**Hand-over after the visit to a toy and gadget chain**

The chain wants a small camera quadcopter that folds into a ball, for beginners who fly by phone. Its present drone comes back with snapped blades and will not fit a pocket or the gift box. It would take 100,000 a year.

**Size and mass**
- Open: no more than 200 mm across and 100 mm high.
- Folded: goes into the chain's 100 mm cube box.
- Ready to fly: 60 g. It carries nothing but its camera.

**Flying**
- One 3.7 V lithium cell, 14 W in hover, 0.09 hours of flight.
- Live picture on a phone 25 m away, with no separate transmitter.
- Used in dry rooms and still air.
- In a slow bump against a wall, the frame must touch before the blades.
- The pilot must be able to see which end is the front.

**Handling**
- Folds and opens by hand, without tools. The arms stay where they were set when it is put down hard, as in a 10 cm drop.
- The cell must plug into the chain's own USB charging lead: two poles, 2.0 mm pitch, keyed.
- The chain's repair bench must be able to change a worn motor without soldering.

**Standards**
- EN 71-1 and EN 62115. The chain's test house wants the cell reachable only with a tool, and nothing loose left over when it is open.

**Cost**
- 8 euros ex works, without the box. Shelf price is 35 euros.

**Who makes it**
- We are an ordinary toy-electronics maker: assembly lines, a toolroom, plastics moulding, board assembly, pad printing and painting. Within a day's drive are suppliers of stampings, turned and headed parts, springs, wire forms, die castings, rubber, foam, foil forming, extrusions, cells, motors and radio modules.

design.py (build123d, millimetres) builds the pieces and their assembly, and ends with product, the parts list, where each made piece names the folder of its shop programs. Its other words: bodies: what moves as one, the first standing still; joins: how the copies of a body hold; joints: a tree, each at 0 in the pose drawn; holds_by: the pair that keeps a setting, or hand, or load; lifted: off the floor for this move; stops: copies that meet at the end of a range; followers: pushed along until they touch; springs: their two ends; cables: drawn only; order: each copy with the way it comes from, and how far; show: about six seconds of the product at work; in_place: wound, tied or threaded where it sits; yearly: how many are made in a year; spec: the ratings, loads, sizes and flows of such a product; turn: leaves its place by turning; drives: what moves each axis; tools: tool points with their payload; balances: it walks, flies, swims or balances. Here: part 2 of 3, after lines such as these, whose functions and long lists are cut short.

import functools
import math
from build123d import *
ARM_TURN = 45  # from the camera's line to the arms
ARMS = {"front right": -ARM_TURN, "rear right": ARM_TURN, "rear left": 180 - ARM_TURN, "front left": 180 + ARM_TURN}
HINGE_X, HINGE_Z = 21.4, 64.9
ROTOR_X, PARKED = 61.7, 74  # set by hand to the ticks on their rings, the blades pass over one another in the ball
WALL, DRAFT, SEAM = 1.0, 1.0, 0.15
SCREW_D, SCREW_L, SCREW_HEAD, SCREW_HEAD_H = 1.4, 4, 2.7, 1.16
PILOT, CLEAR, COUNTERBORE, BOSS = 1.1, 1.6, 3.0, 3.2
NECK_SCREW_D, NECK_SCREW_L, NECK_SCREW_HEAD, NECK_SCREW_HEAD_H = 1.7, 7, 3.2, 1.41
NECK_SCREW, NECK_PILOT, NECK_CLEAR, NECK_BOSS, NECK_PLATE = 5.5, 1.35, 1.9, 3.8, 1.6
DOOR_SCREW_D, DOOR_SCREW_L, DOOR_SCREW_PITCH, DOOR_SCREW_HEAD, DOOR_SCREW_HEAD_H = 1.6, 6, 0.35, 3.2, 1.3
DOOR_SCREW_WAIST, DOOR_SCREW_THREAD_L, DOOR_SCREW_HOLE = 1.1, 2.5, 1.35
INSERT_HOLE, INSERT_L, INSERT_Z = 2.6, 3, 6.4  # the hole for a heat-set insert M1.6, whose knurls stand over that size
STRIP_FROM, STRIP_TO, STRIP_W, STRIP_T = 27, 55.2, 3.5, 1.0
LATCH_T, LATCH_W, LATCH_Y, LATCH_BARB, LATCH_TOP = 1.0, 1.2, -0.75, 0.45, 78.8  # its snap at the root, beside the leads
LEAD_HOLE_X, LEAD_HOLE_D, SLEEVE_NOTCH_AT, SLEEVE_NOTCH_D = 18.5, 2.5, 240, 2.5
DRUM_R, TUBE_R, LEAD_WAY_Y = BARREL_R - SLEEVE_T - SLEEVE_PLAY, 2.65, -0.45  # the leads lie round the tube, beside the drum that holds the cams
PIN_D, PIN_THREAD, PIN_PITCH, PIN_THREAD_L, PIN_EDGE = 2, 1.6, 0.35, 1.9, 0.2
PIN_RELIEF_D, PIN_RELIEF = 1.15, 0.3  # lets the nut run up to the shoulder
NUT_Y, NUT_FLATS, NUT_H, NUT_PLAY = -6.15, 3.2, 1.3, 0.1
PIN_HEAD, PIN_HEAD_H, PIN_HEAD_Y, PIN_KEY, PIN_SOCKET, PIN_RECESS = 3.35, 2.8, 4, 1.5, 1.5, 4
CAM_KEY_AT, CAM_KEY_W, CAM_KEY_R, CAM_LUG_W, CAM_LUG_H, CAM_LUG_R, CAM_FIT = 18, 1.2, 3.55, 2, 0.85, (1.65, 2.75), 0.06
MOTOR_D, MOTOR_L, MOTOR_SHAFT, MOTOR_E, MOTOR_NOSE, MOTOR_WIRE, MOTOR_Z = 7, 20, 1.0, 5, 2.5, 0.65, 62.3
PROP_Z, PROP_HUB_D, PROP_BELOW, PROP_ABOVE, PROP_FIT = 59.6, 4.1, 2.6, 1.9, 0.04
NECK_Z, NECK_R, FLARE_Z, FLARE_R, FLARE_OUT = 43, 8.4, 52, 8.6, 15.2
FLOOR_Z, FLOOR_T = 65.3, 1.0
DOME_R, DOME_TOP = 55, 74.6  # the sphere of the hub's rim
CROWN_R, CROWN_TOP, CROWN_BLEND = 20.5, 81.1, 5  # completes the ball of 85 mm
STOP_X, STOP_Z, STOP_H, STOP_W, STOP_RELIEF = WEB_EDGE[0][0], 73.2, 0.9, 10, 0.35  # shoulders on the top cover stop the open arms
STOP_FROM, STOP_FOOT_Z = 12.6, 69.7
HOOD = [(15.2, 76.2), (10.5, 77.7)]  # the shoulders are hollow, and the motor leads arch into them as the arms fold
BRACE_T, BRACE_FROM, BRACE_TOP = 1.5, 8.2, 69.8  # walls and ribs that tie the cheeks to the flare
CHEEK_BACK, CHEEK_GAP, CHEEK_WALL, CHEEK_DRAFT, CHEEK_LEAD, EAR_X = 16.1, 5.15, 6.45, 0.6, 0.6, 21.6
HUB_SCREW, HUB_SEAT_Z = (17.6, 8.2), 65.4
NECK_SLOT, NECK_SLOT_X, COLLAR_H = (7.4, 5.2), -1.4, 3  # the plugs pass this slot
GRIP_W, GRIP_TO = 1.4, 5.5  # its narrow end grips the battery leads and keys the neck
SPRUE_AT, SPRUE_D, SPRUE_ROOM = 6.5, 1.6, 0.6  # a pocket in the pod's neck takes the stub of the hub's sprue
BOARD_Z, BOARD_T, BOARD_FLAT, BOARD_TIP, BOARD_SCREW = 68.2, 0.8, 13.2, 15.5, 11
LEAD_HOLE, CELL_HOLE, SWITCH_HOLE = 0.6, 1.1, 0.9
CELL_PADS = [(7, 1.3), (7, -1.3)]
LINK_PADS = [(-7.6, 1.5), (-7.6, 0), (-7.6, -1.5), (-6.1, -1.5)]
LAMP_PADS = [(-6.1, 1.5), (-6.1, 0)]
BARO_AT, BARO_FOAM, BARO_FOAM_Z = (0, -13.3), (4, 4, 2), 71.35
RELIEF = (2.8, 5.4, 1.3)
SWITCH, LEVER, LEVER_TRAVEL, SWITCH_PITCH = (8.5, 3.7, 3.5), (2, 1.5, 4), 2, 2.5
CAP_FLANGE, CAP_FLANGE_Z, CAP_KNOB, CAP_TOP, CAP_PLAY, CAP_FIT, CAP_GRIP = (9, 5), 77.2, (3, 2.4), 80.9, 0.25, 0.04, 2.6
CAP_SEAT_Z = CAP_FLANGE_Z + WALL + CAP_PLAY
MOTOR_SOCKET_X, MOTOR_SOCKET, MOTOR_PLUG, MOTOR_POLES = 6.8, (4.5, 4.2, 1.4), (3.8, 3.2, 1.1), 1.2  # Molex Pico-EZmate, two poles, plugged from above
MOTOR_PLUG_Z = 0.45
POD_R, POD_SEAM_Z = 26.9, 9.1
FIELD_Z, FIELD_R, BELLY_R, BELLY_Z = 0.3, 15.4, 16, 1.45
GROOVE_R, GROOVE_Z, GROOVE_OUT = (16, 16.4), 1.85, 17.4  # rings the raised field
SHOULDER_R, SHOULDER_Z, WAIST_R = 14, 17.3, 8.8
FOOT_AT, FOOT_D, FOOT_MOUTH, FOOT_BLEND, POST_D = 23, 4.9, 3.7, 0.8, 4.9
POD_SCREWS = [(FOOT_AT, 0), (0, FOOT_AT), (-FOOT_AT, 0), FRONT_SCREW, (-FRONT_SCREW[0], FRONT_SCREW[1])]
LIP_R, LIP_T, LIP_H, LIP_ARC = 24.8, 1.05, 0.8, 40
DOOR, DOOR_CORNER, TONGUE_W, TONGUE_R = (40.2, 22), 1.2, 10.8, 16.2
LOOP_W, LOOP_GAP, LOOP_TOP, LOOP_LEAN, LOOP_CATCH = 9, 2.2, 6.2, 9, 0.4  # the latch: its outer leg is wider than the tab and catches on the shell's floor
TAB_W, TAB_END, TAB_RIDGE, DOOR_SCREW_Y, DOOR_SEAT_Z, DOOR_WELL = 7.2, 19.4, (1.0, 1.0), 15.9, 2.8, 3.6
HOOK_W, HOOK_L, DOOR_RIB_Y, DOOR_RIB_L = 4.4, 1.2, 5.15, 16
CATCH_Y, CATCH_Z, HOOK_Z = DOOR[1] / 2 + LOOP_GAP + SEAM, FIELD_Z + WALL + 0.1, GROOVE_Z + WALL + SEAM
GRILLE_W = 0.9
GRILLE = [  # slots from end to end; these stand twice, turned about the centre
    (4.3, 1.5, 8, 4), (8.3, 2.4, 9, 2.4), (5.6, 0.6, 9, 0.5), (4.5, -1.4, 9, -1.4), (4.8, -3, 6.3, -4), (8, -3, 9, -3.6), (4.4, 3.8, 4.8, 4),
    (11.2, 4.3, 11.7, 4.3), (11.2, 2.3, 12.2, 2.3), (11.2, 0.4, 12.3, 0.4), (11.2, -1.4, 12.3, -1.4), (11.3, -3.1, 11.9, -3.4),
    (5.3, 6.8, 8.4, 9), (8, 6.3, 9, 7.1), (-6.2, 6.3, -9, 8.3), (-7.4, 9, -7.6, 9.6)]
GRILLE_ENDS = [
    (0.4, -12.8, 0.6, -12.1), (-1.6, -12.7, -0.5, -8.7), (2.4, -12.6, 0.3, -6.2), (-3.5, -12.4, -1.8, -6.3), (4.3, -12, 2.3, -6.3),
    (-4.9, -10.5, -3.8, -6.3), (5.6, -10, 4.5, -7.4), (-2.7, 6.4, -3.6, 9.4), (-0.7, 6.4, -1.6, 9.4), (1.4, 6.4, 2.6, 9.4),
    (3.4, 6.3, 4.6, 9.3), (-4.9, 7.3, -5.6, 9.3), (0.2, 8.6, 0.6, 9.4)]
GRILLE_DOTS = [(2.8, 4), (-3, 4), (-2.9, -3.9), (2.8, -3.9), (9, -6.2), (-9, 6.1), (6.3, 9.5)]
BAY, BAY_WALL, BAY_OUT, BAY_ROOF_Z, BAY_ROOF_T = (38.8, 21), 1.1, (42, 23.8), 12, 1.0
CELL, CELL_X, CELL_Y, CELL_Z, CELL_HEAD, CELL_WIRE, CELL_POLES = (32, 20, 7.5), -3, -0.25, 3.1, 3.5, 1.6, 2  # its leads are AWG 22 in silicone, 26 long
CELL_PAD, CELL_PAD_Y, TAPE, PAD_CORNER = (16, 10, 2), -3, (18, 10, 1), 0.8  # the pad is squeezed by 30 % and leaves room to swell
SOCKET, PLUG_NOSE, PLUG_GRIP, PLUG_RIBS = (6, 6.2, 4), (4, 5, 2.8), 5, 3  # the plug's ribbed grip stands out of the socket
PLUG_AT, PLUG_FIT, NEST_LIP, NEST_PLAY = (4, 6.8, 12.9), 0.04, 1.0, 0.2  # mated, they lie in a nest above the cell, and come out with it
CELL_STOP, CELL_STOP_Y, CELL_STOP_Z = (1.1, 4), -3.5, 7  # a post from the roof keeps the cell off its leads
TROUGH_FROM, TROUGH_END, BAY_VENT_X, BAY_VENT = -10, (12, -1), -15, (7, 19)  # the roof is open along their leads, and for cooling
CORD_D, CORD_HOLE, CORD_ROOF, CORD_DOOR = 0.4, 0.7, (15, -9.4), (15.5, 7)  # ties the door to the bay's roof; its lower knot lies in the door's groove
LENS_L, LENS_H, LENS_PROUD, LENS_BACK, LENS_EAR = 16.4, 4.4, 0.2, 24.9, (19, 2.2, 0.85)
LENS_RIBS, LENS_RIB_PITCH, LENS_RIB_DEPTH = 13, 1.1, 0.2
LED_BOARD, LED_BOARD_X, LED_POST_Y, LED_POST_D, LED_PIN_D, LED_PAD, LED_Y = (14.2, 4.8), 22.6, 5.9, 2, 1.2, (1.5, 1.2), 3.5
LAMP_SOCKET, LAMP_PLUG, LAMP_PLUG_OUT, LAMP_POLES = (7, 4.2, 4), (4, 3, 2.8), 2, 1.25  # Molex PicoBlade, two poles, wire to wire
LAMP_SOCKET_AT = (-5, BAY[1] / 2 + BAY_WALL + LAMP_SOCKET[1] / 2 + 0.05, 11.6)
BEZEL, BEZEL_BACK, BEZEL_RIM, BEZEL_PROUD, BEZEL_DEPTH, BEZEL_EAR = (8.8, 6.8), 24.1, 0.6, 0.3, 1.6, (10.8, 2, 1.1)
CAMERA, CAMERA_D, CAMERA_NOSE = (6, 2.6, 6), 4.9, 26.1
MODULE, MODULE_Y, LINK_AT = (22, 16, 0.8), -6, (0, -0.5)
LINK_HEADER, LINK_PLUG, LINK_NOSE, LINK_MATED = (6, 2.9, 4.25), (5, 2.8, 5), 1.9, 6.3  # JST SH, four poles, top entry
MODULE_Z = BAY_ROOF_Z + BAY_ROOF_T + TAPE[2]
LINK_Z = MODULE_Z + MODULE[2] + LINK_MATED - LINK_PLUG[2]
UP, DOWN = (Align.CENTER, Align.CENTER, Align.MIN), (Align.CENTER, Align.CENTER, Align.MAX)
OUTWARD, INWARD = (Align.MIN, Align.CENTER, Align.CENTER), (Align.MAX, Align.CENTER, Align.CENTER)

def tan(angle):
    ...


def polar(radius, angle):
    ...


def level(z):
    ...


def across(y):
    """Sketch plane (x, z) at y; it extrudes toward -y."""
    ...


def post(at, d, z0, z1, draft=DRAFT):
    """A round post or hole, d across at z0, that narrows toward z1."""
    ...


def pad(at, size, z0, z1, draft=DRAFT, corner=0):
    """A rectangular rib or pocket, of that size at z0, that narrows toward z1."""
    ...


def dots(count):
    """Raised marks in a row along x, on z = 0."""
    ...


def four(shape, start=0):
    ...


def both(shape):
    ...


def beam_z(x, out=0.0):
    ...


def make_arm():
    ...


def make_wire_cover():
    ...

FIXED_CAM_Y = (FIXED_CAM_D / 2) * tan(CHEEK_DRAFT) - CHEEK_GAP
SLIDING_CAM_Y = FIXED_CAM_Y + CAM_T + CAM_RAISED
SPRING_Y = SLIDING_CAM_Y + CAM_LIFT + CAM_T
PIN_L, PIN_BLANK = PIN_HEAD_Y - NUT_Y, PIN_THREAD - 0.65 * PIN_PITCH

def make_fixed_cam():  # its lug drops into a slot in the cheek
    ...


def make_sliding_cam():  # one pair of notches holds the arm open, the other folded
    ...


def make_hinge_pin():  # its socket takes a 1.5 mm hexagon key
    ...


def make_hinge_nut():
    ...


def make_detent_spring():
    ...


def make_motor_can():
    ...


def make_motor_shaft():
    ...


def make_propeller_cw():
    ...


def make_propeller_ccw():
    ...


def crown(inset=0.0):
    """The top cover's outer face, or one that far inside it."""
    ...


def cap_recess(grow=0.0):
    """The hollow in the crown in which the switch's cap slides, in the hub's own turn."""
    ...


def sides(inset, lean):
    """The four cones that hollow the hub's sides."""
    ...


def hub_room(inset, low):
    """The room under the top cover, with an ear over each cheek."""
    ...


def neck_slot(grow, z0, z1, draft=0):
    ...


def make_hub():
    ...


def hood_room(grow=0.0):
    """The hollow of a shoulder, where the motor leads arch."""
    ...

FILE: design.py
@functools.cache
def make_top_cover():
    floor_top = FLOOR_Z + FLOOR_T
    with BuildPart() as under:
        for at in both(post(HUB_SCREW, BOSS + 0.2, DOME_TOP, floor_top)):
            add(at)
        add(pad((CHEEK_BACK - 0.5, 0), (WALL + 0.2, 2 * HUB_SCREW[1] + WALL), CROWN_TOP, BRACE_TOP + 0.3, 0.6))  # a frame from the stop to the bosses
        add(both(pad((CHEEK_BACK - 0.2, HUB_SCREW[1]), (3, WALL + 0.3), CROWN_TOP, floor_top + 0.4, 0.6)))
    with BuildPart() as shoulder_stop:
        with BuildSketch(across(STOP_W / 2)):
            Polygon((HOOD[-1][0], STOP_FOOT_Z), (STOP_X - STOP_RELIEF, STOP_FOOT_Z), (STOP_X - STOP_RELIEF, STOP_Z - STOP_H - STOP_RELIEF),
                    (STOP_X, STOP_Z - STOP_H), (STOP_X, STOP_Z), *HOOD, align=None)
        extrude(amount=STOP_W)
        with BuildSketch(Plane.YZ.offset(STOP_FROM)), Locations((0, STOP_FOOT_Z)):  # flanks that reach over the two screw bosses
            Trapezoid(2 * HUB_SCREW[1] + 4, STOP_Z - STOP_FOOT_Z - 0.1, 47, align=(Align.CENTER, Align.MIN))
        extrude(amount=STOP_X - WALL - STOP_FROM)
        add(crown(WALL / 2), mode=Mode.SUBTRACT)
        add(sides(WALL + 0.3, 2), mode=Mode.SUBTRACT)
    with BuildPart() as inside:
        add(four(under.part))
        for size in ((BARO_FOAM[0], WALL + 0.15), (WALL + 0.15, BARO_FOAM[1])):  # presses the foam on the barometer
            add(pad(BARO_AT, size, CROWN_TOP, BARO_FOAM_Z, 0.6).rotate(Axis.Z, -ARM_TURN))
        add(cap_recess(WALL))
        add(crown(WALL / 2), mode=Mode.INTERSECT)
    with BuildPart() as cover:
        add(hub_room(0.1, floor_top))
        add(post((0, 0), 2 * CHEEK_BACK, DOME_TOP, CROWN_TOP + 1))
        add(crown(), mode=Mode.INTERSECT)
        add(crown(WALL), mode=Mode.SUBTRACT)
        add(inside.part)
        with Locations((0, 0, floor_top)), PolarLocations(STOP_X - STOP_RELIEF + 3, 4):
            Box(6, 2 * CHEEK_WALL + 0.1, 10, align=UP, mode=Mode.SUBTRACT)
        add(four(shoulder_stop.part))
        add(four(hood_room()), mode=Mode.SUBTRACT)
        (x0, z0), (x1, z1) = HOOD
        roof = Plane(((x0 + x1) / 2 + 0.6, 0, (z0 + z1) / 2 + 0.6 * (z0 - z1) / (x0 - x1)), x_dir=(0, 1, 0), z_dir=(z1 - z0, 0, x0 - x1))
        for k, turn in enumerate(ARMS.values()):
            add((roof * dots(1 + k % 2)).rotate(Axis.Z, turn - ARM_TURN))
        add(cap_recess(), mode=Mode.SUBTRACT)
        for pilot in both(post(HUB_SCREW, PILOT + 0.05, floor_top, HUB_SEAT_Z + SCREW_L + 0.55, 0.8)):
            add(four(pilot), mode=Mode.SUBTRACT)
        with Locations((0, 0, CAP_SEAT_Z)):  # the slot ends with the switch's travel, and takes a hard push
            Box(CAP_KNOB[0] + LEVER_TRAVEL, CAP_KNOB[1] + 2 * CAP_PLAY, 3 * WALL, rotation=(0, 0, -ARM_TURN), mode=Mode.SUBTRACT)
    return cover.part


def make_switch_cap():
    lever_top = BOARD_Z + BOARD_T + SWITCH[2] + LEVER[2]
    with BuildPart() as cap:
        with BuildSketch(level(CAP_FLANGE_Z)):
            SlotOverall(*CAP_FLANGE)
        extrude(amount=WALL)
        add(pad((0, 0), CAP_KNOB, CAP_FLANGE_Z + WALL, CAP_TOP, 0.6, 0.6))
        add(pad((0, 0), (LEVER[0] + 2.2 * WALL, LEVER[1] + 2.2 * WALL), CAP_FLANGE_Z, lever_top - CAP_GRIP, corner=0.6))
        with Locations((0, 0, lever_top)):
            Box(LEVER[0] - CAP_FIT, LEVER[1] - CAP_FIT, LEVER[2], align=DOWN, mode=Mode.SUBTRACT)
    return cap.part


def board_outline():
    cut = BOARD_FLAT * math.sqrt(2) - BOARD_TIP
    return [(BOARD_TIP, -cut), (BOARD_TIP, cut), (cut, BOARD_TIP), (-cut, BOARD_TIP), (-BOARD_TIP, cut), (-BOARD_TIP, -cut), (-cut, -BOARD_TIP), (cut, -BOARD_TIP)]


def make_flight_board():
    with BuildPart() as board:
        with BuildSketch():
            Polygon(*board_outline(), align=None)
            with PolarLocations(BOARD_SCREW, 2):
                Circle(CLEAR / 2, mode=Mode.SUBTRACT)
            with GridLocations(SWITCH_PITCH, 0, 3, 1):
                Circle(SWITCH_HOLE / 2, mode=Mode.SUBTRACT)
            with Locations(*CELL_PADS):
                Circle(CELL_HOLE / 2, mode=Mode.SUBTRACT)
            with Locations(*LINK_PADS, *LAMP_PADS):
                Circle(LEAD_HOLE / 2, mode=Mode.SUBTRACT)
        extrude(amount=BOARD_T)
    return board.part


def make_switch_body():
    with BuildPart() as body:
        Box(*SWITCH, align=UP)
        with Locations((0, 0, SWITCH[2])):
            Box(LEVER[0] + LEVER_TRAVEL, LEVER[1] + 0.2, 2, mode=Mode.SUBTRACT)
        with GridLocations(SWITCH_PITCH, 0, 3, 1):
            Box(0.6, 0.4, 3.2, align=DOWN)
    return body.part


def make_switch_lever():
    with BuildPart() as lever:
        with Locations((-LEVER_TRAVEL / 2, 0, SWITCH[2] - 0.95)):
            Box(LEVER[0], LEVER[1], LEVER[2] + 0.95, align=UP)
    return lever.part


def make_motor_socket():
    with BuildPart() as socket:
        Box(*MOTOR_SOCKET, align=UP)
        with Locations(((MOTOR_SOCKET[0] - MOTOR_PLUG[0]) / 2, 0, MOTOR_PLUG_Z)):
            Box(*MOTOR_PLUG, align=UP, mode=Mode.SUBTRACT)
    return socket.part


def make_motor_plug():  # keyed; its leads leave along x
    with BuildPart() as plug:
        with Locations(((MOTOR_SOCKET[0] - MOTOR_PLUG[0]) / 2, 0, MOTOR_PLUG_Z)):
            Box(MOTOR_PLUG[0], MOTOR_PLUG[1] + PLUG_FIT, MOTOR_PLUG[2], align=UP)
    return plug.part


def make_strain_relief():  # a bead of silicone over the battery leads at their pads
    with BuildPart() as bead:
        with BuildSketch():
            SlotOverall(RELIEF[1], RELIEF[0], rotation=90)
        extrude(amount=RELIEF[2])
        fillet(bead.edges().group_by(Axis.Z)[-1], 0.9)
    return bead.part


def foam(size):
    with BuildPart() as sheet:
        with BuildSketch():
            RectangleRounded(*size[:2], PAD_CORNER)
        extrude(amount=size[2])
    return sheet.part


def make_barometer_foam():
    return foam(BARO_FOAM)


# ======================================================================== pod
@functools.cache
def belly(inset=0.0, top=POD_SEAM_Z):
    """The lower half of the pod, that far inside the outer face, carried on to the height top."""
    a, b = POD_R - BELLY_R - inset, POD_SEAM_Z - BELLY_Z - inset
    start = -math.degrees(math.acos((GROOVE_OUT + 0.12 * inset - BELLY_R) / a))
    groove = [(FIELD_R - 0.68 * inset, FIELD_Z + inset), (GROOVE_R[0] - 0.68 * inset, GROOVE_Z + inset), (GROOVE_R[1] + 0.16 * inset, GROOVE_Z + inset)]
    with BuildPart() as body:
        with BuildSketch(Plane.XZ):
            with BuildLine():
                rim = Edge.make_ellipse(a, b, Plane((BELLY_R, POD_SEAM_Z, 0)), 360 + start, 360)
                add(rim)
                above = [(POD_R - inset, top)] if top > POD_SEAM_Z else []
                Polyline(rim @ 1, *above, (0, top), (0, FIELD_Z + inset), *groove, rim @ 0)
            make_face()
        revolve(axis=Axis.Z)
    return body.part.rotate(Axis.Z, 115)


@functools.cache
def shoulder(inset=0.0, low=POD_SEAM_Z):
    """The upper half of the pod and the lower neck, that far inside the outer face, carried down to the height low."""
    cove = SHOULDER_R - WAIST_R
    with BuildPart() as body:
        with BuildSketch(Plane.XZ):
            with BuildLine():
                add(Edge.make_ellipse(POD_R - SHOULDER_R - inset, SHOULDER_Z - POD_SEAM_Z - inset, Plane((SHOULDER_R, POD_SEAM_Z, 0)), 0, 90))
                CenterArc((SHOULDER_R, SHOULDER_Z + cove), cove + inset, 180, 90)
                below = [(POD_R - inset, low)] if low < POD_SEAM_Z else []
                plate = NECK_Z - inset * NECK_PLATE / WALL
                Polyline((WAIST_R - inset, SHOULDER_Z + cove), (NECK_R - inset, plate), (0, plate), (0, low), *below, (POD_R - inset, POD_SEAM_Z))
            make_face()
        revolve(axis=Axis.Z)
    return body.part.rotate(Axis.Z, 115)


def rim_openings():
    """Windows for the four lenses and the bezel, half in each shell."""
    with BuildPart() as lens:
        with BuildSketch(Plane.YZ.offset(LENS_BACK - 2)), Locations((0, POD_SEAM_Z)):
            SlotOverall(LENS_L + 0.1, LENS_H + 0.1)
        extrude(amount=6)
    with BuildPart() as bezel:
        with BuildSketch(across(-BEZEL_BACK + 0.6)), Locations((0, POD_SEAM_Z)):
            Ellipse(BEZEL[0] / 2 + 0.05, BEZEL[1] / 2 + 0.05)
        extrude(amount=6)
    return [*four(lens.part, ARM_TURN), bezel.part]


def door_plan(grow):
    with BuildSketch(level(-1)) as plan:
        Circle(TONGUE_R + grow)
        Rectangle(TONGUE_W + 2 * grow, TONGUE_R + 1, align=(Align.CENTER, Align.MAX), mode=Mode.INTERSECT)
        RectangleRounded(DOOR[0] + 2 * grow, DOOR[1] + 2 * grow, DOOR_CORNER + grow)
        with Locations((0, (DOOR[1] / 2 + TAB_END) / 2 - 2)):
            RectangleRounded(TAB_W + 2 * grow, TAB_END - DOOR[1] / 2 + 4 + 2 * grow, 1.6 + grow)
        fillet([v for v in plan.vertices() if abs(v.Y + DOOR[1] / 2 + grow) < 0.01 and abs(v.X) < TONGUE_W], 1 - grow)
    return plan.sketch


def door_recess():
    with BuildPart() as recess:
        extrude(door_plan(SEAM), amount=8)
        add(belly(WALL), mode=Mode.SUBTRACT)
    return recess.part


def loop_leg(z, inset=0.0):
    """The y of the outer leg of the door's latch at that height, that far inside its outer face."""
    return CATCH_Y + LOOP_CATCH - inset - (z - CATCH_Z) * tan(LOOP_LEAN)


def loop_gap():
    top = LOOP_TOP - WALL
    with BuildPart() as gap:
        with BuildSketch(Plane.YZ) as section:
            Polygon((DOOR[1] / 2, 0), (loop_leg(0, WALL), 0), (loop_leg(top, WALL), top), (DOOR[1] / 2 + top * tan(DRAFT), top), align=None)
            fillet(section.vertices().group_by(Axis.Y)[-1], 0.5)
        extrude(amount=LOOP_W / 2 + 0.5, both=True)
    return gap.part


def loop_room():
    """Room in the lower shell for the door's latch and its tab."""
    front = DOOR[1] / 2 - WALL - 0.4
    with BuildPart() as room:
        add(pad((0, (front + CATCH_Y) / 2), (LOOP_W + 0.6, CATCH_Y - front), FIELD_Z - 0.1, INSERT_Z, 0.6))
        add(pad((0, (front + TAB_END) / 2), (TAB_W + 2 * SEAM - 0.04, TAB_END + 2 * SEAM - 0.04 - front), 0, INSERT_Z, 0.6, 1.7))
    return room.part


def bay(wall=0.0, roof=0.0):
    return pad((0, 0), (BAY[0] + 2 * wall + 0.2, BAY[1] + 2 * wall + 0.2), 0, BAY_ROOF_Z + roof, 0.6, 1.2 + wall)


def nest(grow=0.0, longer=0.0):
    """The room of the mated battery plug and socket, open toward the cell."""
    length, top = SOCKET[0] + PLUG_GRIP + 2 * (NEST_PLAY + longer), PLUG_AT[2] + SOCKET[2] / 2 + NEST_PLAY
    return pad((PLUG_AT[0] + (PLUG_GRIP - SOCKET[0]) / 2, PLUG_AT[1]), (length + 0.06, SOCKET[1] + 2 * (NEST_PLAY + grow) + 0.06), BAY_ROOF_Z, top + grow, 0.6)


def nest_ends():
    """Both ends of the nest are open for the leads, between lips."""
    return pad(PLUG_AT[:2], (4 * SOCKET[0], SOCKET[1] + 2 * (NEST_PLAY - NEST_LIP)), BAY_ROOF_Z, PLUG_AT[2] + SOCKET[2] / 2 + NEST_PLAY, 0.6) & nest(0, WALL + 0.1)


@functools.cache
def make_lower_shell():
    with BuildPart() as inside:
        add(pad((0, 0), (BAY_OUT[0] + 0.2, BAY_OUT[1] + 0.2), 0, INSERT_Z, 0.6, 2.6))  # frames the door's opening
        add(belly(2 * WALL), mode=Mode.SUBTRACT)
        add(bay(BAY_WALL, BAY_ROOF_T))
        add(pad((0, 0), (2 * FOOT_AT, BOSS + 0.6), 0, POD_SEAM_Z))  # ties the side posts to the bay
        for at in POD_SCREWS:
            add(post(at, POST_D + 0.25, 0, POD_SEAM_Z, 0.6))
        add(pad((0, (DOOR[1] / 2 + FOOT_AT) / 2), (2 * WALL, FOOT_AT - DOOR[1] / 2), 0, POD_SEAM_Z, 0.6))  # a bridge carries the insert
        add(post((0, DOOR_SCREW_Y), 2 * INSERT_HOLE + 0.1, INSERT_Z, INSERT_Z + INSERT_L))
        add(pad((LAMP_SOCKET_AT[0] - LAMP_SOCKET[0] / 2, LAMP_SOCKET_AT[1] - 1), (WALL + 0.4, LAMP_SOCKET[1]), 0, LAMP_SOCKET_AT[2] - LAMP_SOCKET[2] / 2, 0.6))
        add(four(pad((LED_BOARD_X - 1, 0), (2, WALL + 0.3), 0, POD_SEAM_Z + 1, 0.6), ARM_TURN))  # behind the LED boards
        camera_back = -BEZEL_BACK + CAMERA[1]
        add(pad((0, camera_back + 0.65), (CAMERA[0] + 0.6, 1.3), 0, POD_SEAM_Z + 1, 0.6))
        add(pad((0, camera_back - 0.9), (CAMERA[0] + 0.6, 2.2), 0, POD_SEAM_Z - CAMERA[2] / 2))
        add(belly(WALL / 2, BAY_ROOF_Z + BAY_ROOF_T + 1), mode=Mode.INTERSECT)
    with BuildPart() as lip:  # locates the upper shell
        with BuildSketch(Plane.XZ):
            Polygon((LIP_R - 0.06, POD_SEAM_Z - 3.3), (LIP_R + LIP_T + 0.5, POD_SEAM_Z - 0.8), (LIP_R + LIP_T + 0.5, POD_SEAM_Z), (LIP_R + LIP_T, POD_SEAM_Z),
                    (LIP_R + LIP_T - 0.05, POD_SEAM_Z + LIP_H), (LIP_R + 0.02, POD_SEAM_Z + LIP_H), align=None)
        revolve(axis=Axis.Z, revolution_arc=LIP_ARC)
    with BuildPart() as shell:
        add(belly())
        with PolarLocations(FOOT_AT, 4):
            add(post((0, 0), FOOT_D + 0.12, POD_SEAM_Z - 3.3, 0, 0.6))
        fillet(shell.edges(Select.NEW).filter_by(GeomType.BSPLINE), FOOT_BLEND)
        add(belly(WALL, POD_SEAM_Z + 1), mode=Mode.SUBTRACT)
        add(rim_openings(), mode=Mode.SUBTRACT)
        add(inside.part)
        add(four(lip.part, -LIP_ARC / 2)[:3])
        for room in (door_recess(), bay(), loop_room()):
            add(room, mode=Mode.SUBTRACT)
        with BuildSketch(level(BAY_ROOF_Z - 0.01)):  # the battery leads and cooling air pass the roof
            (x, y), side = TROUGH_END, PLUG_AT[1] - SOCKET[1] / 2 - NEST_PLAY - 0.03
            far_x, far_y = BAY[0] / 2 - 0.3, 2 * PLUG_AT[1] - side
            Polygon((TROUGH_FROM, side), (x, side), (x, y), (far_x, y), (far_x, far_y), (TROUGH_FROM, far_y), align=None)
            fillet(vertices(), 1.2)
            with Locations((BAY_VENT_X, 0)):
                RectangleRounded(*BAY_VENT, 1.2)
        extrude(amount=BAY_ROOF_T + 0.02, mode=Mode.SUBTRACT)
        add(nest(WALL, WALL))
        add(pad((CELL_X + CELL[0] / 2 + NEST_PLAY + CELL_STOP[0] / 2, CELL_STOP_Y), [side + 0.1 for side in CELL_STOP], BAY_ROOF_Z + 0.1, CELL_STOP_Z, 0.6))
        for room in (nest(), nest_ends()):
            add(room, mode=Mode.SUBTRACT)
        for at in POD_SCREWS:
            add(post(at, COUNTERBORE + 0.05, 0, POD_SEAM_Z - WALL, 0.6), mode=Mode.SUBTRACT)
            with Locations((*at, POD_SEAM_Z)):
                Cylinder(CLEAR / 2, WALL, align=DOWN, mode=Mode.SUBTRACT)
        add(post((0, -FOOT_AT), COUNTERBORE + 0.05, 0, BELLY_Z + 1.8, 0.6), mode=Mode.SUBTRACT)  # the foot under the camera is blind
        add(four(post((FOOT_AT, 0), FOOT_MOUTH, 0, 0.7, 30)), mode=Mode.SUBTRACT)
        with Locations((0, DOOR_SCREW_Y, INSERT_Z)):
            Cylinder(INSERT_HOLE / 2, INSERT_L, align=UP, mode=Mode.SUBTRACT)
        with Locations((*CORD_ROOF, BAY_ROOF_Z)):  # for the door's cord
            Cylinder(CORD_HOLE / 2, 4 * BAY_ROOF_T, mode=Mode.SUBTRACT)
    return shell.part


@functools.cache
def make_upper_shell():
    with BuildPart() as inside:
        for at in POD_SCREWS:
            add(post(at, BOSS + 0.1, SHOULDER_Z, POD_SEAM_Z))
        add(pad((0, -BEZEL_BACK + CAMERA[1] / 2 + 0.2), (WALL + 0.2, CAMERA[1] - 0.4), SHOULDER_Z, POD_SEAM_Z + CAMERA[2] / 2))  # holds the camera down
        add(shoulder(WALL / 2), mode=Mode.INTERSECT)
    with BuildPart() as shell:
        add(shoulder())
        add(shoulder(WALL, POD_SEAM_Z - 1), mode=Mode.SUBTRACT)
        add(rim_openings(), mode=Mode.SUBTRACT)
        add(inside.part)
        add(neck_slot(WALL - 0.06, NECK_Z, NECK_Z + COLLAR_H, 0.6))
        add(neck_slot(0.04, NECK_Z - NECK_PLATE - 0.01, NECK_Z + COLLAR_H, 0.6), mode=Mode.SUBTRACT)
        with Locations(*[(*at, POD_SEAM_Z) for at in POD_SCREWS]):
            Cylinder(PILOT / 2, SCREW_L - WALL + 0.8, align=UP, mode=Mode.SUBTRACT)
        with Locations((0, 0, NECK_Z)):
            with PolarLocations(NECK_SCREW, 2, 90):
                Cylinder(NECK_CLEAR / 2, NECK_PLATE, align=DOWN, mode=Mode.SUBTRACT)
            with PolarLocations(SPRUE_AT, 1, ARM_TURN):
                Cylinder(SPRUE_D / 2 + 0.3, SPRUE_ROOM, align=DOWN, mode=Mode.SUBTRACT)
    return shell.part


def door_well():
    return post((0, DOOR_SCREW_Y), DOOR_WELL, 0, DOOR_SEAT_Z, 0.6)


@functools.cache
def make_door():
    front = DOOR[1] / 2 - WALL
    with BuildPart() as loop:
        with BuildSketch(Plane.YZ) as section:
            Polygon((front - 0.04, FIELD_Z), (loop_leg(FIELD_Z), FIELD_Z), (loop_leg(LOOP_TOP), LOOP_TOP), (front + 0.06, LOOP_TOP), align=None)
            fillet(section.vertices().group_by(Axis.Y)[-1], 1)
        extrude(amount=LOOP_W, both=True)
        add(pad((0, front), (LOOP_W + 0.1, DOOR[1]), 0, LOOP_TOP, 0.6), mode=Mode.INTERSECT)
        with Locations((0, DOOR[1] / 2, CATCH_Z)):
            Box(2 * LOOP_W, LOOP_W, CATCH_Z, align=(Align.CENTER, Align.MIN, Align.MAX), mode=Mode.SUBTRACT)
            Box(TAB_W, loop_leg(CATCH_Z) - DOOR[1] / 2, CATCH_Z - FIELD_Z, align=(Align.CENTER, Align.MIN, Align.MAX))
    with BuildPart() as inside:
        add(post((0, DOOR_SCREW_Y), DOOR_WELL + 2 * WALL + 0.1, 0, DOOR_SEAT_Z + WALL))
        add(post((0, DOOR_SCREW_Y), DOOR_SCREW_D + 2.5 * WALL, DOOR_SEAT_Z, INSERT_Z))  # a sleeve, in which the loosened screw's thread lies
        add(pad((0, DOOR_SCREW_Y - 2), (2.4 * WALL, 2.6), DOOR_SEAT_Z, LOOP_TOP - 1))
        with BuildSketch(), GridLocations(0, 2 * DOOR_RIB_Y, 1, 2):  # the cell lies on these ribs
            SlotOverall(DOOR_RIB_L, WALL)
        extrude(amount=CELL_Z)
        fillet(inside.edges().filter_by(lambda edge: abs(edge.center().Z - CELL_Z) < 0.01 and edge.center().Y < 2 * DOOR_RIB_Y - WALL), 0.3)
        with BuildSketch():
            Circle(TONGUE_R)
            with Locations((0, -TONGUE_R)):
                Rectangle(HOOK_W, 2.6, mode=Mode.INTERSECT)
        extrude(amount=HOOK_Z + WALL / 2)
        add(belly(), mode=Mode.INTERSECT)
        with Locations((0, -TONGUE_R + 1.3, HOOK_Z)):  # hook over the shell's floor
            Box(HOOK_W, HOOK_L + 1.3, WALL, align=(Align.CENTER, Align.MAX, Align.MIN))
    with BuildPart() as ridge:  # for a fingernail, at the tab's end
        extrude(door_plan(0), amount=1 + GROOVE_Z + WALL / 2)
        with Locations((0, TAB_END, TAB_RIDGE[1])):
            Box(2 * TAB_W, 2 * TAB_RIDGE[0], LOOP_TOP, align=UP, mode=Mode.INTERSECT)
    with BuildPart() as door:
        extrude(door_plan(0), amount=8)
        add(belly(), mode=Mode.INTERSECT)
        add(belly(WALL), mode=Mode.SUBTRACT)
        add([inside.part, loop.part, ridge.part])
        add(loop_gap(), mode=Mode.SUBTRACT)
        add(door_well(), mode=Mode.SUBTRACT)
        with Locations((0, DOOR_SCREW_Y, DOOR_SEAT_Z)):
            Cylinder(DOOR_SCREW_HOLE / 2, WALL, align=UP, mode=Mode.SUBTRACT)
        with Locations((*CORD_DOOR, 0)):  # for the cord
            Cylinder(CORD_HOLE / 2, GROOVE_Z + 2 * WALL, align=UP, mode=Mode.SUBTRACT)
        add(post((0, DOOR_SCREW_Y), DOOR_SCREW_D + 0.3, INSERT_Z, DOOR_SEAT_Z + WALL), mode=Mode.SUBTRACT)
        with BuildSketch():
            for x0, y0, x1, y1 in GRILLE + [tuple(-v for v in slot) for slot in GRILLE] + GRILLE_ENDS:
                SlotCenterPoint(((x0 + x1) / 2, (y0 + y1) / 2), (x1, y1), GRILLE_W)
            with Locations(*GRILLE_DOTS):
                Circle(GRILLE_W / 2)
        extrude(amount=FIELD_Z + WALL + 0.01, mode=Mode.SUBTRACT)
    return door.part


def rim_band(proud, height, back):
    """A ring that follows the pod's rim, that far proud of it, with z = 0 at the seam."""
    drop = (POD_R - BELLY_R) * (1 - math.sqrt(1 - (height / 2 / (POD_SEAM_Z - BELLY_Z)) ** 2))
    with BuildPart() as band:
        with BuildSketch(Plane.XZ):
            with BuildLine():
                crown = ThreePointArc((POD_R + proud - drop, -height / 2), (POD_R + proud, 0), (POD_R + proud - drop, height / 2))
                Polyline(crown @ 1, (back, height / 2), (back, -height / 2), crown @ 0)
            make_face()
        revolve(axis=Axis.Z)
    return band.part.rotate(Axis.Z, 180)


@functools.cache
def make_lens():
    with BuildPart() as ears:  # trapped behind the shells
        Cylinder(LENS_BACK + LENS_EAR[2], LENS_EAR[1], rotation=(0, 0, 180))
        with Locations((POD_R, 0, 0)):
            Box(POD_R, LENS_EAR[0], LENS_EAR[1], mode=Mode.INTERSECT)
    with BuildPart() as ribs:
        with BuildSketch(level(-LENS_H)), PolarLocations(POD_R + 1, LENS_RIBS, -(LENS_RIBS - 1) / 2 * math.degrees(LENS_RIB_PITCH / POD_R), LENS_RIBS * math.degrees(LENS_RIB_PITCH / POD_R)):
            Polygon((-2, -0.08), (1, -0.45), (1, 0.45), (-2, 0.08), align=None)
        extrude(amount=2 * LENS_H)
        with Locations((POD_R, 0, LENS_H / 6), (POD_R, 0, -LENS_H / 6)):
            Box(6, LENS_L + 2, 0.3)
        add(rim_band(LENS_PROUD - LENS_RIB_DEPTH, LENS_H + 1, LENS_BACK - 2), mode=Mode.SUBTRACT)
    with BuildPart() as lens:
        with BuildSketch(Plane.YZ.offset(LENS_BACK - 3)):
            SlotOverall(LENS_L, LENS_H)
        extrude(amount=8)
        add(rim_band(LENS_PROUD, LENS_H + 1, LENS_BACK - 2), mode=Mode.INTERSECT)
        add(ribs.part, mode=Mode.SUBTRACT)
        add(ears.part)
        Cylinder(LENS_BACK, 2 * LENS_H, rotation=(0, 0, 180), mode=Mode.SUBTRACT)
        for d, x in ((LED_POST_D, LED_BOARD_X + BOARD_T), (LED_PIN_D - 0.1, LED_BOARD_X - 0.2)):  # carry the LED board
            with BuildSketch(Plane.YZ.offset(x)), GridLocations(2 * LED_POST_Y, 0, 2, 1):
                Circle(d / 2)
            extrude(amount=LENS_BACK + 0.2 - x)
    return lens.part


def make_led_board():
    with BuildPart() as board:
        with BuildSketch():
            Rectangle(*LED_BOARD)
            with GridLocations(2 * LED_POST_Y, 0, 2, 1):
                Circle(LED_PIN_D / 2, mode=Mode.SUBTRACT)
            with GridLocations(2 * LED_PAD[0], 2 * LED_PAD[1], 2, 2):
                Circle(LEAD_HOLE / 2, mode=Mode.SUBTRACT)
        extrude(amount=BOARD_T)
    return board.part

@functools.cache
def make_bezel():
    with BuildPart() as bezel:
        with BuildSketch(Plane.YZ.offset(BEZEL_BACK)):
            Ellipse(BEZEL[0] / 2, BEZEL[1] / 2)
        extrude(amount=5)
        add(rim_band(BEZEL_PROUD, BEZEL[1] + 1, BEZEL_BACK - 2), mode=Mode.INTERSECT)
        with BuildSketch(Plane.YZ.offset(BEZEL_BACK)):  # ears behind the shells
            Rectangle(*BEZEL_EAR[:2])
        extrude(amount=BEZEL_EAR[2])
        with BuildSketch(Plane.YZ.offset(POD_R - BEZEL_DEPTH)):
            Ellipse(BEZEL[0] / 2 - BEZEL_RIM - 0.6, BEZEL[1] / 2 - BEZEL_RIM - 0.2)
        with BuildSketch(Plane.YZ.offset(POD_R + 0.5)):
            Ellipse(BEZEL[0] / 2 - BEZEL_RIM + 0.1, BEZEL[1] / 2 - BEZEL_RIM + 0.1)
        loft(ruled=True, mode=Mode.SUBTRACT)
        with BuildSketch(Plane.YZ.offset(BEZEL_BACK)):
            Circle(CAMERA_D / 2 + 0.05)
        extrude(amount=5, mode=Mode.SUBTRACT)
    return bezel.part


def make_camera():
    """Looks along z from the front of its body."""
    nose = CAMERA_NOSE - BEZEL_BACK
    with BuildPart() as camera:
        Box(CAMERA[0], CAMERA[2], CAMERA[1], align=DOWN)
        Cylinder(CAMERA_D / 2, nose, align=UP)
        chamfer(camera.edges().sort_by(Axis.Z)[-1], 0.25)
        with Locations((0, 0, nose)):
            Cone(1.3, 1.9, 0.4, align=DOWN, mode=Mode.SUBTRACT)
    return camera.part


def make_camera_glass():
    with BuildPart() as glass:
        with BuildSketch(Plane.XZ):
            with BuildLine():
                Polyline((0, 0.45), (0, 0), (1.25, 0), (1.25, 0.1))
                TangentArc((0, 0.45), (1.25, 0.1), tangent=(1, 0))
            make_face()
        revolve(axis=Axis.Z)
    return glass.part


def make_wifi_module():
    with BuildPart() as module:
        Box(*MODULE, align=UP)
        for at, size in (((1.5, -1), (6, 6, 0.9)), ((8, -2), (3, 4, 0.9)), ((0, -6.6), (8, 2.4, 1))):  # radio, flash, camera socket
            with Locations((*at, MODULE[2])):
                Box(*size, align=UP)
        with Locations((LINK_AT[0], LINK_AT[1] - MODULE_Y, MODULE[2])):
            Box(*LINK_HEADER, align=UP)
            with Locations((0, 0, LINK_MATED - LINK_PLUG[2])):
                Box(LINK_PLUG[0], LINK_NOSE, LINK_PLUG[2], align=UP, mode=Mode.SUBTRACT)
    return module.part


def make_link_plug():  # mates with a JST SH socket of four poles
    with BuildPart() as plug:
        Box(LINK_PLUG[0], LINK_NOSE + PLUG_FIT, LINK_PLUG[2], align=UP)
        with Locations((0, 0, LINK_PLUG[2])):
            Box(*LINK_PLUG[:2], LINK_MATED - LINK_HEADER[2], align=DOWN)
    return plug.part


def keyed_nose(size, fit=0.0):
    """The part of a plug that enters its socket toward -x, with a key along its top."""
    with BuildPart() as nose:
        Box(size[0], size[1] + fit, size[2], align=INWARD)
        with Locations((0, 0, size[2] / 2)):
            Box(size[0], 1, 0.6, align=INWARD)
    return nose.part


def inline_socket(size, nose):
    with BuildPart() as socket:
        Box(*size, align=INWARD)
        add(keyed_nose(nose), mode=Mode.SUBTRACT)
    return socket.part


def make_lamp_socket():
    return inline_socket(LAMP_SOCKET, LAMP_PLUG)


def make_lamp_plug():
    with BuildPart() as plug:
        add(keyed_nose(LAMP_PLUG, PLUG_FIT))
        Box(LAMP_PLUG_OUT, LAMP_SOCKET[1] - 0.4, LAMP_PLUG[2], align=OUTWARD)
    return plug.part


def make_foam_tape():
    return foam(TAPE)


def make_battery_pad():
    return foam(CELL_PAD)


def make_cell():
    with BuildPart() as cell:
        Box(*CELL, align=UP)
        fillet(cell.edges().filter_by(Axis.X), 0.3 * CELL[2])
        fillet(cell.faces().sort_by(Axis.X)[0].edges(), 0.9)
        with Locations((CELL[0] / 2, 0, 0), (CELL[0] / 2, 0, CELL[2])):  # the protection board lies under tape at this end
            Box(2 * CELL_HEAD, CELL[1], 2.4, mode=Mode.SUBTRACT)
    return cell.part


def make_cell_plug():  # two poles at 2.0 mm, keyed
    with BuildPart() as plug:
        add(keyed_nose(PLUG_NOSE, PLUG_FIT))
        Box(PLUG_GRIP, SOCKET[1], SOCKET[2] - 0.8, align=OUTWARD)
        with Locations((PLUG_GRIP / 2, 0, 0)), GridLocations((PLUG_GRIP - 0.8) / (PLUG_RIBS - 1), 0, PLUG_RIBS, 1):
            Box(0.8, *SOCKET[1:])
    return plug.part


def make_cell_socket():
    return inline_socket(SOCKET, PLUG_NOSE)


def pan_screw(shank, head, head_h):
    """shank: its outline as (radius, z), from the tip to the head."""
    with BuildPart() as screw:
        with BuildSketch(Plane.XZ):
            Polygon((0, shank[0][1]), *shank, (head / 2, 0), (head / 2, 0.55 * head_h), (0.34 * head, head_h), (0, head_h), align=None)
        revolve(axis=Axis.Z)
        with Locations((0, 0, head_h)), PolarLocations(0, 2, 0, 180):
            Box(0.55 * head, 0.13 * head, 0.52 * head_h, align=DOWN, mode=Mode.SUBTRACT)
    return screw.part


def tapping_shank(d, length):
    return [(0.15, -length), (d / 2, 0.8 * d - length), (d / 2, 0)]


def make_screw():
    return pan_screw(tapping_shank(SCREW_D, SCREW_L), SCREW_HEAD, SCREW_HEAD_H)


def make_neck_screw():
    return pan_screw(tapping_shank(NECK_SCREW_D, NECK_SCREW_L), NECK_SCREW_HEAD, NECK_SCREW_HEAD_H)


def make_door_screw():
    crest, waist, end = DOOR_SCREW_D / 2, DOOR_SCREW_WAIST / 2, DOOR_SCREW_THREAD_L - DOOR_SCREW_L
    return pan_screw([(crest - 0.2, -DOOR_SCREW_L), (crest, 0.2 - DOOR_SCREW_L), (crest, end), (waist, end), (waist, 0)], DOOR_SCREW_HEAD, DOOR_SCREW_HEAD_H)


def make_insert():
    with BuildPart() as insert:
        Cylinder(INSERT_HOLE / 2, INSERT_L, align=DOWN)
        Hole(DOOR_SCREW_D / 2)
    return insert.part


# ======================================================================== assembly
TURNS = [Rot(0, 0, angle) for angle in ARMS.values()]
FLIP = Rot(180, 0, 0)
MOTOR_AT = Pos(ROTOR_X, 0, MOTOR_Z) * FLIP
PROP_AT = Pos(ROTOR_X, 0, PROP_Z) * Rot(0, 0, PARKED)
ALONG_HINGE = Rot(-90, 0, 0)
FORWARD = Rot(90, 0, 0)
SWITCH_AT = Pos(0, 0, BOARD_Z + BOARD_T)
MOTOR_SOCKET_AT = Pos(MOTOR_SOCKET_X, 0, BOARD_Z + BOARD_T)
LED_AT = Pos(LED_BOARD_X, 0, POD_SEAM_Z) * Plane.YZ.location
SCREWS = {
    "board": [Pos(x, 0, BOARD_Z + BOARD_T) for x in (BOARD_SCREW, -BOARD_SCREW)],
    "cover": [turn * Pos(HUB_SCREW[0], side * HUB_SCREW[1], HUB_SEAT_Z) * FLIP for turn in TURNS for side in (1, -1)],
    "pod": [Pos(*at, POD_SEAM_Z - WALL) * FLIP for at in POD_SCREWS],
}

if __name__ == "__main__":
    arm, wire_cover, pin, spring = make_arm(), make_wire_cover(), make_hinge_pin(), make_detent_spring()
    nut, fixed_cam, sliding_cam, motor_socket, motor_plug = make_hinge_nut(), make_fixed_cam(), make_sliding_cam(), make_motor_socket(), make_motor_plug()
    can, shaft, clockwise, anticlockwise = make_motor_can(), make_motor_shaft(), make_propeller_cw(), make_propeller_ccw()
    lens, led_board, screw, neck_screw = make_lens(), make_led_board(), make_screw(), make_neck_screw()
    assembly = Compound(children=[
        Rot(0, 0, ARM_TURN) * make_hub(),  # Hub-1
        Rot(0, 0, ARM_TURN) * make_top_cover(),  # Top cover-1
        Location() * make_upper_shell(),  # Upper shell-1
        Location() * make_lower_shell(),  # Lower shell-1
        Location() * make_door(),  # Battery door-1
        *[turn * arm for turn in TURNS],  # Arm
        *[turn * wire_cover for turn in TURNS],  # Wire cover
        *[turn * Pos(HINGE_X, PIN_HEAD_Y, HINGE_Z) * ALONG_HINGE * pin for turn in TURNS],  # Hinge pin
        *[turn * Pos(HINGE_X, NUT_Y, HINGE_Z) * FORWARD * Rot(0, 0, 90) * nut for turn in TURNS],  # Hinge nut
        *[turn * Pos(HINGE_X, SPRING_Y, HINGE_Z) * ALONG_HINGE * spring for turn in TURNS],  # Detent spring
        *[turn * Pos(HINGE_X, FIXED_CAM_Y, HINGE_Z) * ALONG_HINGE * fixed_cam for turn in TURNS],  # Fixed cam
        *[turn * Pos(HINGE_X, SLIDING_CAM_Y, HINGE_Z) * ALONG_HINGE * Rot(0, 0, -CAM_KEY_AT) * sliding_cam for turn in TURNS],  # Sliding cam
        *[turn * MOTOR_AT * can for turn in TURNS[1::2]],  # Motor can
        *[turn * MOTOR_AT * shaft for turn in TURNS[1::2]],  # Motor shaft
        *[turn * MOTOR_AT * can for turn in TURNS[::2]],  # Reverse motor can
        *[turn * MOTOR_AT * shaft for turn in TURNS[::2]],  # Reverse motor shaft
        *[turn * PROP_AT * clockwise for turn in TURNS[::2]],  # Propeller CW
        *[turn * PROP_AT * anticlockwise for turn in TURNS[1::2]],  # Propeller CCW
        Pos(0, 0, BOARD_Z) * make_flight_board(),  # Flight board-1
        *[turn * MOTOR_SOCKET_AT * motor_socket for turn in TURNS],  # Motor socket
        *[turn * MOTOR_SOCKET_AT * motor_plug for turn in TURNS],  # Motor plug
        SWITCH_AT * make_switch_body(),  # Switch body-1
        SWITCH_AT * make_switch_lever(),  # Switch lever-1
        Pos(-LEVER_TRAVEL / 2, 0, 0) * make_switch_cap(),  # Switch cap-1
        Pos(CELL_PADS[0][0], 0, BOARD_Z) * FLIP * make_strain_relief(),  # Strain relief-1
        Pos(*BARO_AT, BARO_FOAM_Z - BARO_FOAM[2]) * make_barometer_foam(),  # Barometer foam-1
        *[TURNS[k] * Pos(0, 0, POD_SEAM_Z) * lens for k in (0, 3)],  # Green lens
        *[TURNS[k] * Pos(0, 0, POD_SEAM_Z) * lens for k in (1, 2)],  # Red lens
        *[TURNS[k] * LED_AT * led_board for k in (0, 3)],  # LED board
        *[TURNS[k] * LED_AT * led_board for k in (1, 2)],  # Red LED board
        Pos(*LAMP_SOCKET_AT) * make_lamp_socket(),  # Lamp socket-1
        Pos(*LAMP_SOCKET_AT) * make_lamp_plug(),  # Lamp plug-1
        Pos(0, 0, POD_SEAM_Z) * Rot(0, 0, -90) * make_bezel(),  # Camera bezel-1
        Pos(0, -BEZEL_BACK, POD_SEAM_Z) * FORWARD * make_camera(),  # Camera-1
        Pos(0, 0.4 - CAMERA_NOSE, POD_SEAM_Z) * FORWARD * make_camera_glass(),  # Camera glass-1
        Pos(0, MODULE_Y, MODULE_Z) * make_wifi_module(),  # Wi-Fi module-1
        Pos(*LINK_AT, LINK_Z) * make_link_plug(),  # Link plug-1
        Pos(0, MODULE_Y, MODULE_Z - TAPE[2]) * make_foam_tape(),  # Foam tape-1
        Pos(0, CELL_PAD_Y, BAY_ROOF_Z - CELL_PAD[2]) * make_battery_pad(),  # Battery pad-1
        Pos(CELL_X, CELL_Y, CELL_Z) * make_cell(),  # Battery-1
        Pos(*PLUG_AT) * make_cell_plug(),  # Battery plug-1
        Pos(*PLUG_AT) * make_cell_socket(),  # Battery socket-1
        *[place * screw for places in SCREWS.values() for place in places],  # Screw
        *[Pos(0, y, NECK_Z - NECK_PLATE) * FLIP * neck_screw for y in (NECK_SCREW, -NECK_SCREW)],  # Neck screw
        Pos(0, DOOR_SCREW_Y, INSERT_Z) * FLIP * make_insert(),  # Insert-1
        Pos(0, DOOR_SCREW_Y, DOOR_SEAT_Z) * FLIP * make_door_screw(),  # Door screw-1
    ])


def spot(turn, x, y, z):
    return [round(v, 3) for v in (Rot(0, 0, turn) * Pos(x, y, z)).position]


def lead(d, finish, points, first=None, last=None):
    """A lead through (body, point) pairs; it heads from each point's last neighbour to its next, unless an end is given."""
    places = [Vector(*p) for _, p in points]
    ways = [(places[k] - places[max(k - 1, 0)]) / max((places[k] - places[max(k - 1, 0)]).length, 1e-9) +
            (places[min(k + 1, len(places) - 1)] - places[k]) / max((places[min(k + 1, len(places) - 1)] - places[k]).length, 1e-9) for k in range(len(places))]
    ways[0], ways[-1] = Vector(*(first or ways[0])), Vector(*(last or ways[-1]))
    return {"d": d, "finish": finish, "through": [[body, [round(v, 3) for v in p], [round(v, 3) for v in way.normalized()]] for (body, p), way in zip(points, ways)]}


def fixed(*points):
    return [("frame", p) for p in points]


RISE, SINK = (0, 0, 1), (0, 0, -1)
THIN_WIRE = 0.5
MOTOR_BIGHT = [(15.8, 62), (14.6, 64.1), (14.3, 67.7), (12.8, 69.6)]  # 15 mm lie free, and keep a radius of 2 mm or more through the fold
COIL_R, COIL_Z, COIL_TURNS = 2.9, (24.5, 37), 2.25  # the thin leads are coiled in the neck, so that the pod opens by 30 mm
CELL_COIL = [(135, 7.7, 14.2), (180, 7.2, 17), (225, 6.1, 19.7), *[(270 + 45 * k, 5.6, 21.7 + 1.5 * k) for k in range(8)], (630, 5.4, 34), (675, 4.8, 36.4), (708, 4.1, 39.2)]  # angle, radius, z


def motor_lead(name, side, colour):
    """From the brush cap over the sill, down the beam, round the hinge's tube, and in a free bight to its plug. side: -1 plus, 1 minus."""
    turn, pole, top = ARMS[name], side * MOTOR_POLES / 2, MOTOR_Z + MOTOR_L
    y = LATCH_Y + LATCH_W / 2 + MOTOR_WIRE + 0.05 + side * (MOTOR_WIRE + 0.05) / 2
    channel = [(x, y, beam_z(x, STRIP_T + 0.5)) for x in (50, 44, 38, 32, STRIP_FROM)]
    round_tube = [(HINGE_X + x, y, HINGE_Z + z) for x, z in (polar(TUBE_R + 0.5, a) for a in (0, -45, -90))]
    in_arm = [(ROTOR_X - 0.6, pole, top - 0.4), (ROTOR_X - 2.8, pole, top + 1.4), (STRIP_TO - 1, y, top + 0.6), *channel, (HINGE_X + 3.6, y, HINGE_Z + 4),
              *round_tube, (LEAD_HOLE_X - 0.4, y - 0.15, HINGE_Z - 3.35)]
    plug = (MOTOR_SOCKET_X + MOTOR_SOCKET[0] / 2, pole, BOARD_Z + BOARD_T + MOTOR_PLUG_Z + MOTOR_PLUG[2] / 2)
    in_hub = [*[(x, pole, z) for x, z in MOTOR_BIGHT], plug]
    return lead(MOTOR_WIRE, f"{colour} plastic", [(f"{name} arm", spot(turn, *p)) for p in in_arm] + fixed(*[spot(turn, *p) for p in in_hub]), RISE, spot(turn, -1, 0, 0))


def up_the_neck(x, y, pad_at):
    return [(x, y, NECK_Z - NECK_PLATE), (x, y, NECK_Z + COLLAR_H + 1), ((x + 3 * pad_at[0]) / 4, (y + 3 * pad_at[1]) / 4, FLOOR_Z - 7), (*pad_at, BOARD_Z)]


def coiled(k, pad_at):
    """The k-th of the six thin leads, which are wound side by side."""
    start, steps = 60 * k + 30, round(6 * COIL_TURNS)
    coil = [(*polar(COIL_R, start + 360 * COIL_TURNS * n / steps), COIL_Z[0] + (COIL_Z[1] - COIL_Z[0]) * n / steps) for n in range(steps + 1)]
    x, y = polar(COIL_R / 2, start + 360 * COIL_TURNS + 70)
    return [*coil, *up_the_neck(NECK_SLOT_X + x, y, pad_at)]


def lamp_pad(name, side, row):
    return spot(ARMS[name], LED_BOARD_X, side * LED_PAD[0], POD_SEAM_Z + row * LED_PAD[1])


def lamp_leads(k, colour):
    """From the flight board to the lamp plug, and from its socket to one LED board after the other."""
    row, finish, (x, y, z) = 1 - 2 * k, f"{colour} pvc", LAMP_SOCKET_AT
    y, over = y - row * LAMP_POLES / 2, BAY_ROOF_Z + BAY_ROOF_T + 0.5 + 0.6 * (1 - k)
    to_coil = [(x + LAMP_PLUG_OUT, y, z), (x + 4.6, y, z + 1.6), (x + 4.6, y - 1.2, z + 4.4 - 0.3 * k), (-1.2 - k, 8, SHOULDER_Z - 0.2), (1.6 - 3.2 * k, 4.4 - 2 * k, SHOULDER_Z + 4.6)]
    climb = [(14.6 + 0.8 * k, 13.4, 11.8 - 2.8 * k), (15.2, 11.8, over), (20.2, 4, over)]  # from an LED board up the battery bay's wall and over its roof
    over_bay = [*[(a, -b, c) for a, b, c in climb], *climb[::-1]]
    past = {"rear left": [(-a, -b, c) for a, b, c in over_bay], "front left": [(x, -15.5, POD_SEAM_Z + row * LED_PAD[1]) for x in (-8, 8)], "front right": over_bay}
    chain = ["rear left", "front left", "front right", "rear right"]
    return [lead(THIN_WIRE, finish, fixed(*to_coil, *coiled(1 + k, LAMP_PADS[k])), (1, 0, 0), RISE),
            lead(THIN_WIRE, finish, fixed((x - LAMP_SOCKET[0], y, z), lamp_pad(chain[0], -1, row)), (-1, 0, 0), spot(ARMS[chain[0]], 1, 0, 0)),
            *[lead(THIN_WIRE, finish, fixed(lamp_pad(name, 1, row), *past[name], lamp_pad(after, -1, row)), spot(ARMS[name], -1, 0, 0), spot(ARMS[after], 1, 0, 0))
              for name, after in zip(chain, chain[1:])]]


def cell_leads(k, colour):
    """The cell's own lead, and the socket's, whose coil in the neck lets plug and socket be drawn 30 mm out of the bay."""
    (x, y, z), side, finish, end = PLUG_AT, 1 - 2 * k, f"{colour} silicone", CELL_X + CELL[0] / 2
    y, low, far = y + side * CELL_POLES / 2, CELL_Z + CELL[2] / 2 - side * CELL_POLES / 2, BAY[0] / 2 - CELL_WIRE / 2 - 0.3
    coil = [(*polar(radius + side * CELL_WIRE / 2, angle), height) for angle, radius, height in CELL_COIL]
    own = [(end, CELL_Y + CELL_POLES - CELL[1] / 2, low), (far, -2.8, low + 1.8), (far, y - 5.2, low + 4.2), (end, y, z), (x + PLUG_GRIP, y, z)]
    return [lead(CELL_WIRE, finish, fixed(*own), (1, 0, 0), (-1, 0, 0)),
            lead(CELL_WIRE, finish, fixed((x - SOCKET[0], y, z), *coil, *up_the_neck(GRIP_TO - (0.5 + k) * CELL_WIRE, 0, CELL_PADS[k])), (-1, 0, 0), RISE)]


def link_lead(k, colour):
    return lead(THIN_WIRE, f"{colour} pvc", fixed((LINK_AT[0] - 1.5 + k, LINK_AT[1], LINK_Z + LINK_PLUG[2]), *coiled(3 + k, LINK_PADS[k])), RISE, RISE)


BLACK = "#1c1c1e plastic"
MOTOR = "coreless motor 7 x 20, shaft 1, 3.7 V, 48000 rpm, {} seen on its shaft's end, {} leads AWG 28, 70 mm long"
FORWARD_MOTOR, REVERSE_MOTOR = MOTOR.format("clockwise", "red (+) and blue"), MOTOR.format("anticlockwise", "white (+) and black")
SLIDE_SWITCH = "miniature slide switch SS-12D00, 0.5 A, 2 mm travel, lever 4"
CAMERA_UNIT = "camera module 0.3 megapixel, 6 x 6, with flex cable"
NAMED = list(enumerate(ARMS, 1))
SPIN = {name: -1 if k % 2 else 1 for k, name in NAMED}  # seen from above, -1 is clockwise
# The shafts point down, so a clockwise propeller sits on a motor that turns anticlockwise seen on its shaft's end.
PROPELLER = {1: "Propeller CW-1", 2: "Propeller CCW-1", 3: "Propeller CW-2", 4: "Propeller CCW-2"}
CAN, SHAFT = ({k: f"{'Reverse motor' if SPIN[name] < 0 else 'Motor'} {part}-{(k + 1) // 2}" for k, name in NAMED} for part in ("can", "shaft"))
LENS = {1: "Green lens-1", 2: "Red lens-1", 3: "Red lens-2", 4: "Green lens-2"}
LAMP = {1: "LED board-1", 2: "Red LED board-1", 3: "Red LED board-2", 4: "LED board-2"}
SCREW_NAMES = iter(f"Screw-{k}" for k in range(1, 99))
SCREWED = {place: [next(SCREW_NAMES) for _ in at] for place, at in SCREWS.items()}
DOOR_TILT, STRIP_TILT = 12, 12

product = {
    "name": "Ball-folding camera quadcopter",
    "yearly": 100000,
    "pieces": {
        "Hub": {"folder": "hub", "material": "ABS", "finish": BLACK},
        "Top cover": {"folder": "top_cover", "material": "ABS", "finish": BLACK},
        "Upper shell": {"folder": "upper_shell", "material": "ABS", "finish": BLACK},
        "Lower shell": {"folder": "lower_shell", "material": "ABS", "finish": BLACK},
        "Battery door": {"folder": "battery_door", "material": "ABS", "finish": BLACK},
        "Arm": {"folder": "arm", "material": "ABS", "finish": BLACK},
        "Wire cover": {"folder": "wire_cover", "material": "ABS", "finish": BLACK},
        "Propeller CW": {"folder": "propeller_cw", "material": "PP", "finish": "#28282a plastic"},
        "Propeller CCW": {"folder": "propeller_ccw", "material": "PP", "finish": "#28282a plastic"},
        "Green lens": {"folder": "lens", "material": "PS", "finish": "#8fdc28 plastic"},
        "Red lens": {"folder": "lens", "material": "PS", "finish": "#d8261c plastic"},
        "Camera bezel": {"folder": "camera_bezel", "material": "ABS", "finish": BLACK},
        "Switch cap": {"folder": "switch_cap", "material": "ABS", "finish": BLACK},
        "Hinge pin": {"folder": "hinge_pin", "material": "bolt steel 23MnB4", "finish": "blackened steel",
                      "threads": [{"male": True, "d": PIN_THREAD, "pitch": PIN_PITCH, "from": [0, 0, -PIN_L - PIN_RELIEF], "to": [0, 0, -PIN_L - PIN_THREAD_L]}]},
        "Hinge nut": {"bought": f"ISO4032 M{PIN_THREAD}"},
        "Detent spring": {"folder": "detent_spring", "material": "spring steel", "finish": "steel"},
        "Fixed cam": {"folder": "fixed_cam", "material": "PA6", "finish": BLACK},
        "Sliding cam": {"folder": "sliding_cam", "material": "acetal (POM)", "finish": "white plastic"},
        "Flight board": {"folder": "flight_board", "material": "FR4", "finish": "green"},
        "LED board": {"folder": "led_board", "material": "FR4", "finish": "green"},
        "Red LED board": {"folder": "red_led_board", "material": "FR4", "finish": "green"},
        "Foam tape": {"folder": "foam_tape", "material": "foam", "finish": "dark grey foam"},
        "Battery pad": {"folder": "battery_pad", "material": "foam", "finish": "dark grey foam"},
        "Barometer foam": {"folder": "barometer_foam", "material": "foam", "finish": "dark grey foam"},
        "Screw": {"bought": f"TAPPING {SCREW_D}x{SCREW_L}", "finish": "blackened steel"},
        "Neck screw": {"bought": f"TAPPING {NECK_SCREW_D}x{NECK_SCREW_L}", "finish": "blackened steel"},
        "Door screw": {"bought": f"captive pan-head screw M{DOOR_SCREW_D} x {DOOR_SCREW_L} with waisted shank, cross recess", "material": "steel", "finish": "blackened steel", "grams": 0.13,
                       "threads": [{"male": True, "d": DOOR_SCREW_D, "pitch": DOOR_SCREW_PITCH, "from": [0, 0, DOOR_SCREW_THREAD_L - DOOR_SCREW_L], "to": [0, 0, -DOOR_SCREW_L]}]},
        "Insert": {"bought": f"INSERT M{DOOR_SCREW_D}x{INSERT_L}"},
        "Strain relief": {"bought": "neutral-cure silicone adhesive, one bead", "material": "silicone", "finish": "white rubber", "grams": 0.02},
        "Motor can": {"bought": FORWARD_MOTOR, "material": "steel, nickel plated", "finish": "nickel", "grams": 3.31},
        "Motor shaft": {"bought": FORWARD_MOTOR, "material": "stainless steel", "finish": "steel", "grams": 0.18},
        "Reverse motor can": {"bought": REVERSE_MOTOR, "material": "steel, nickel plated", "finish": "nickel", "grams": 3.31},
        "Reverse motor shaft": {"bought": REVERSE_MOTOR, "material": "stainless steel", "finish": "steel", "grams": 0.18},
        "Motor socket": {"bought": "Molex Pico-EZmate header 78171-0002, 2 poles, 3 A", "material": "PA6", "finish": "ivory plastic", "grams": 0.04},
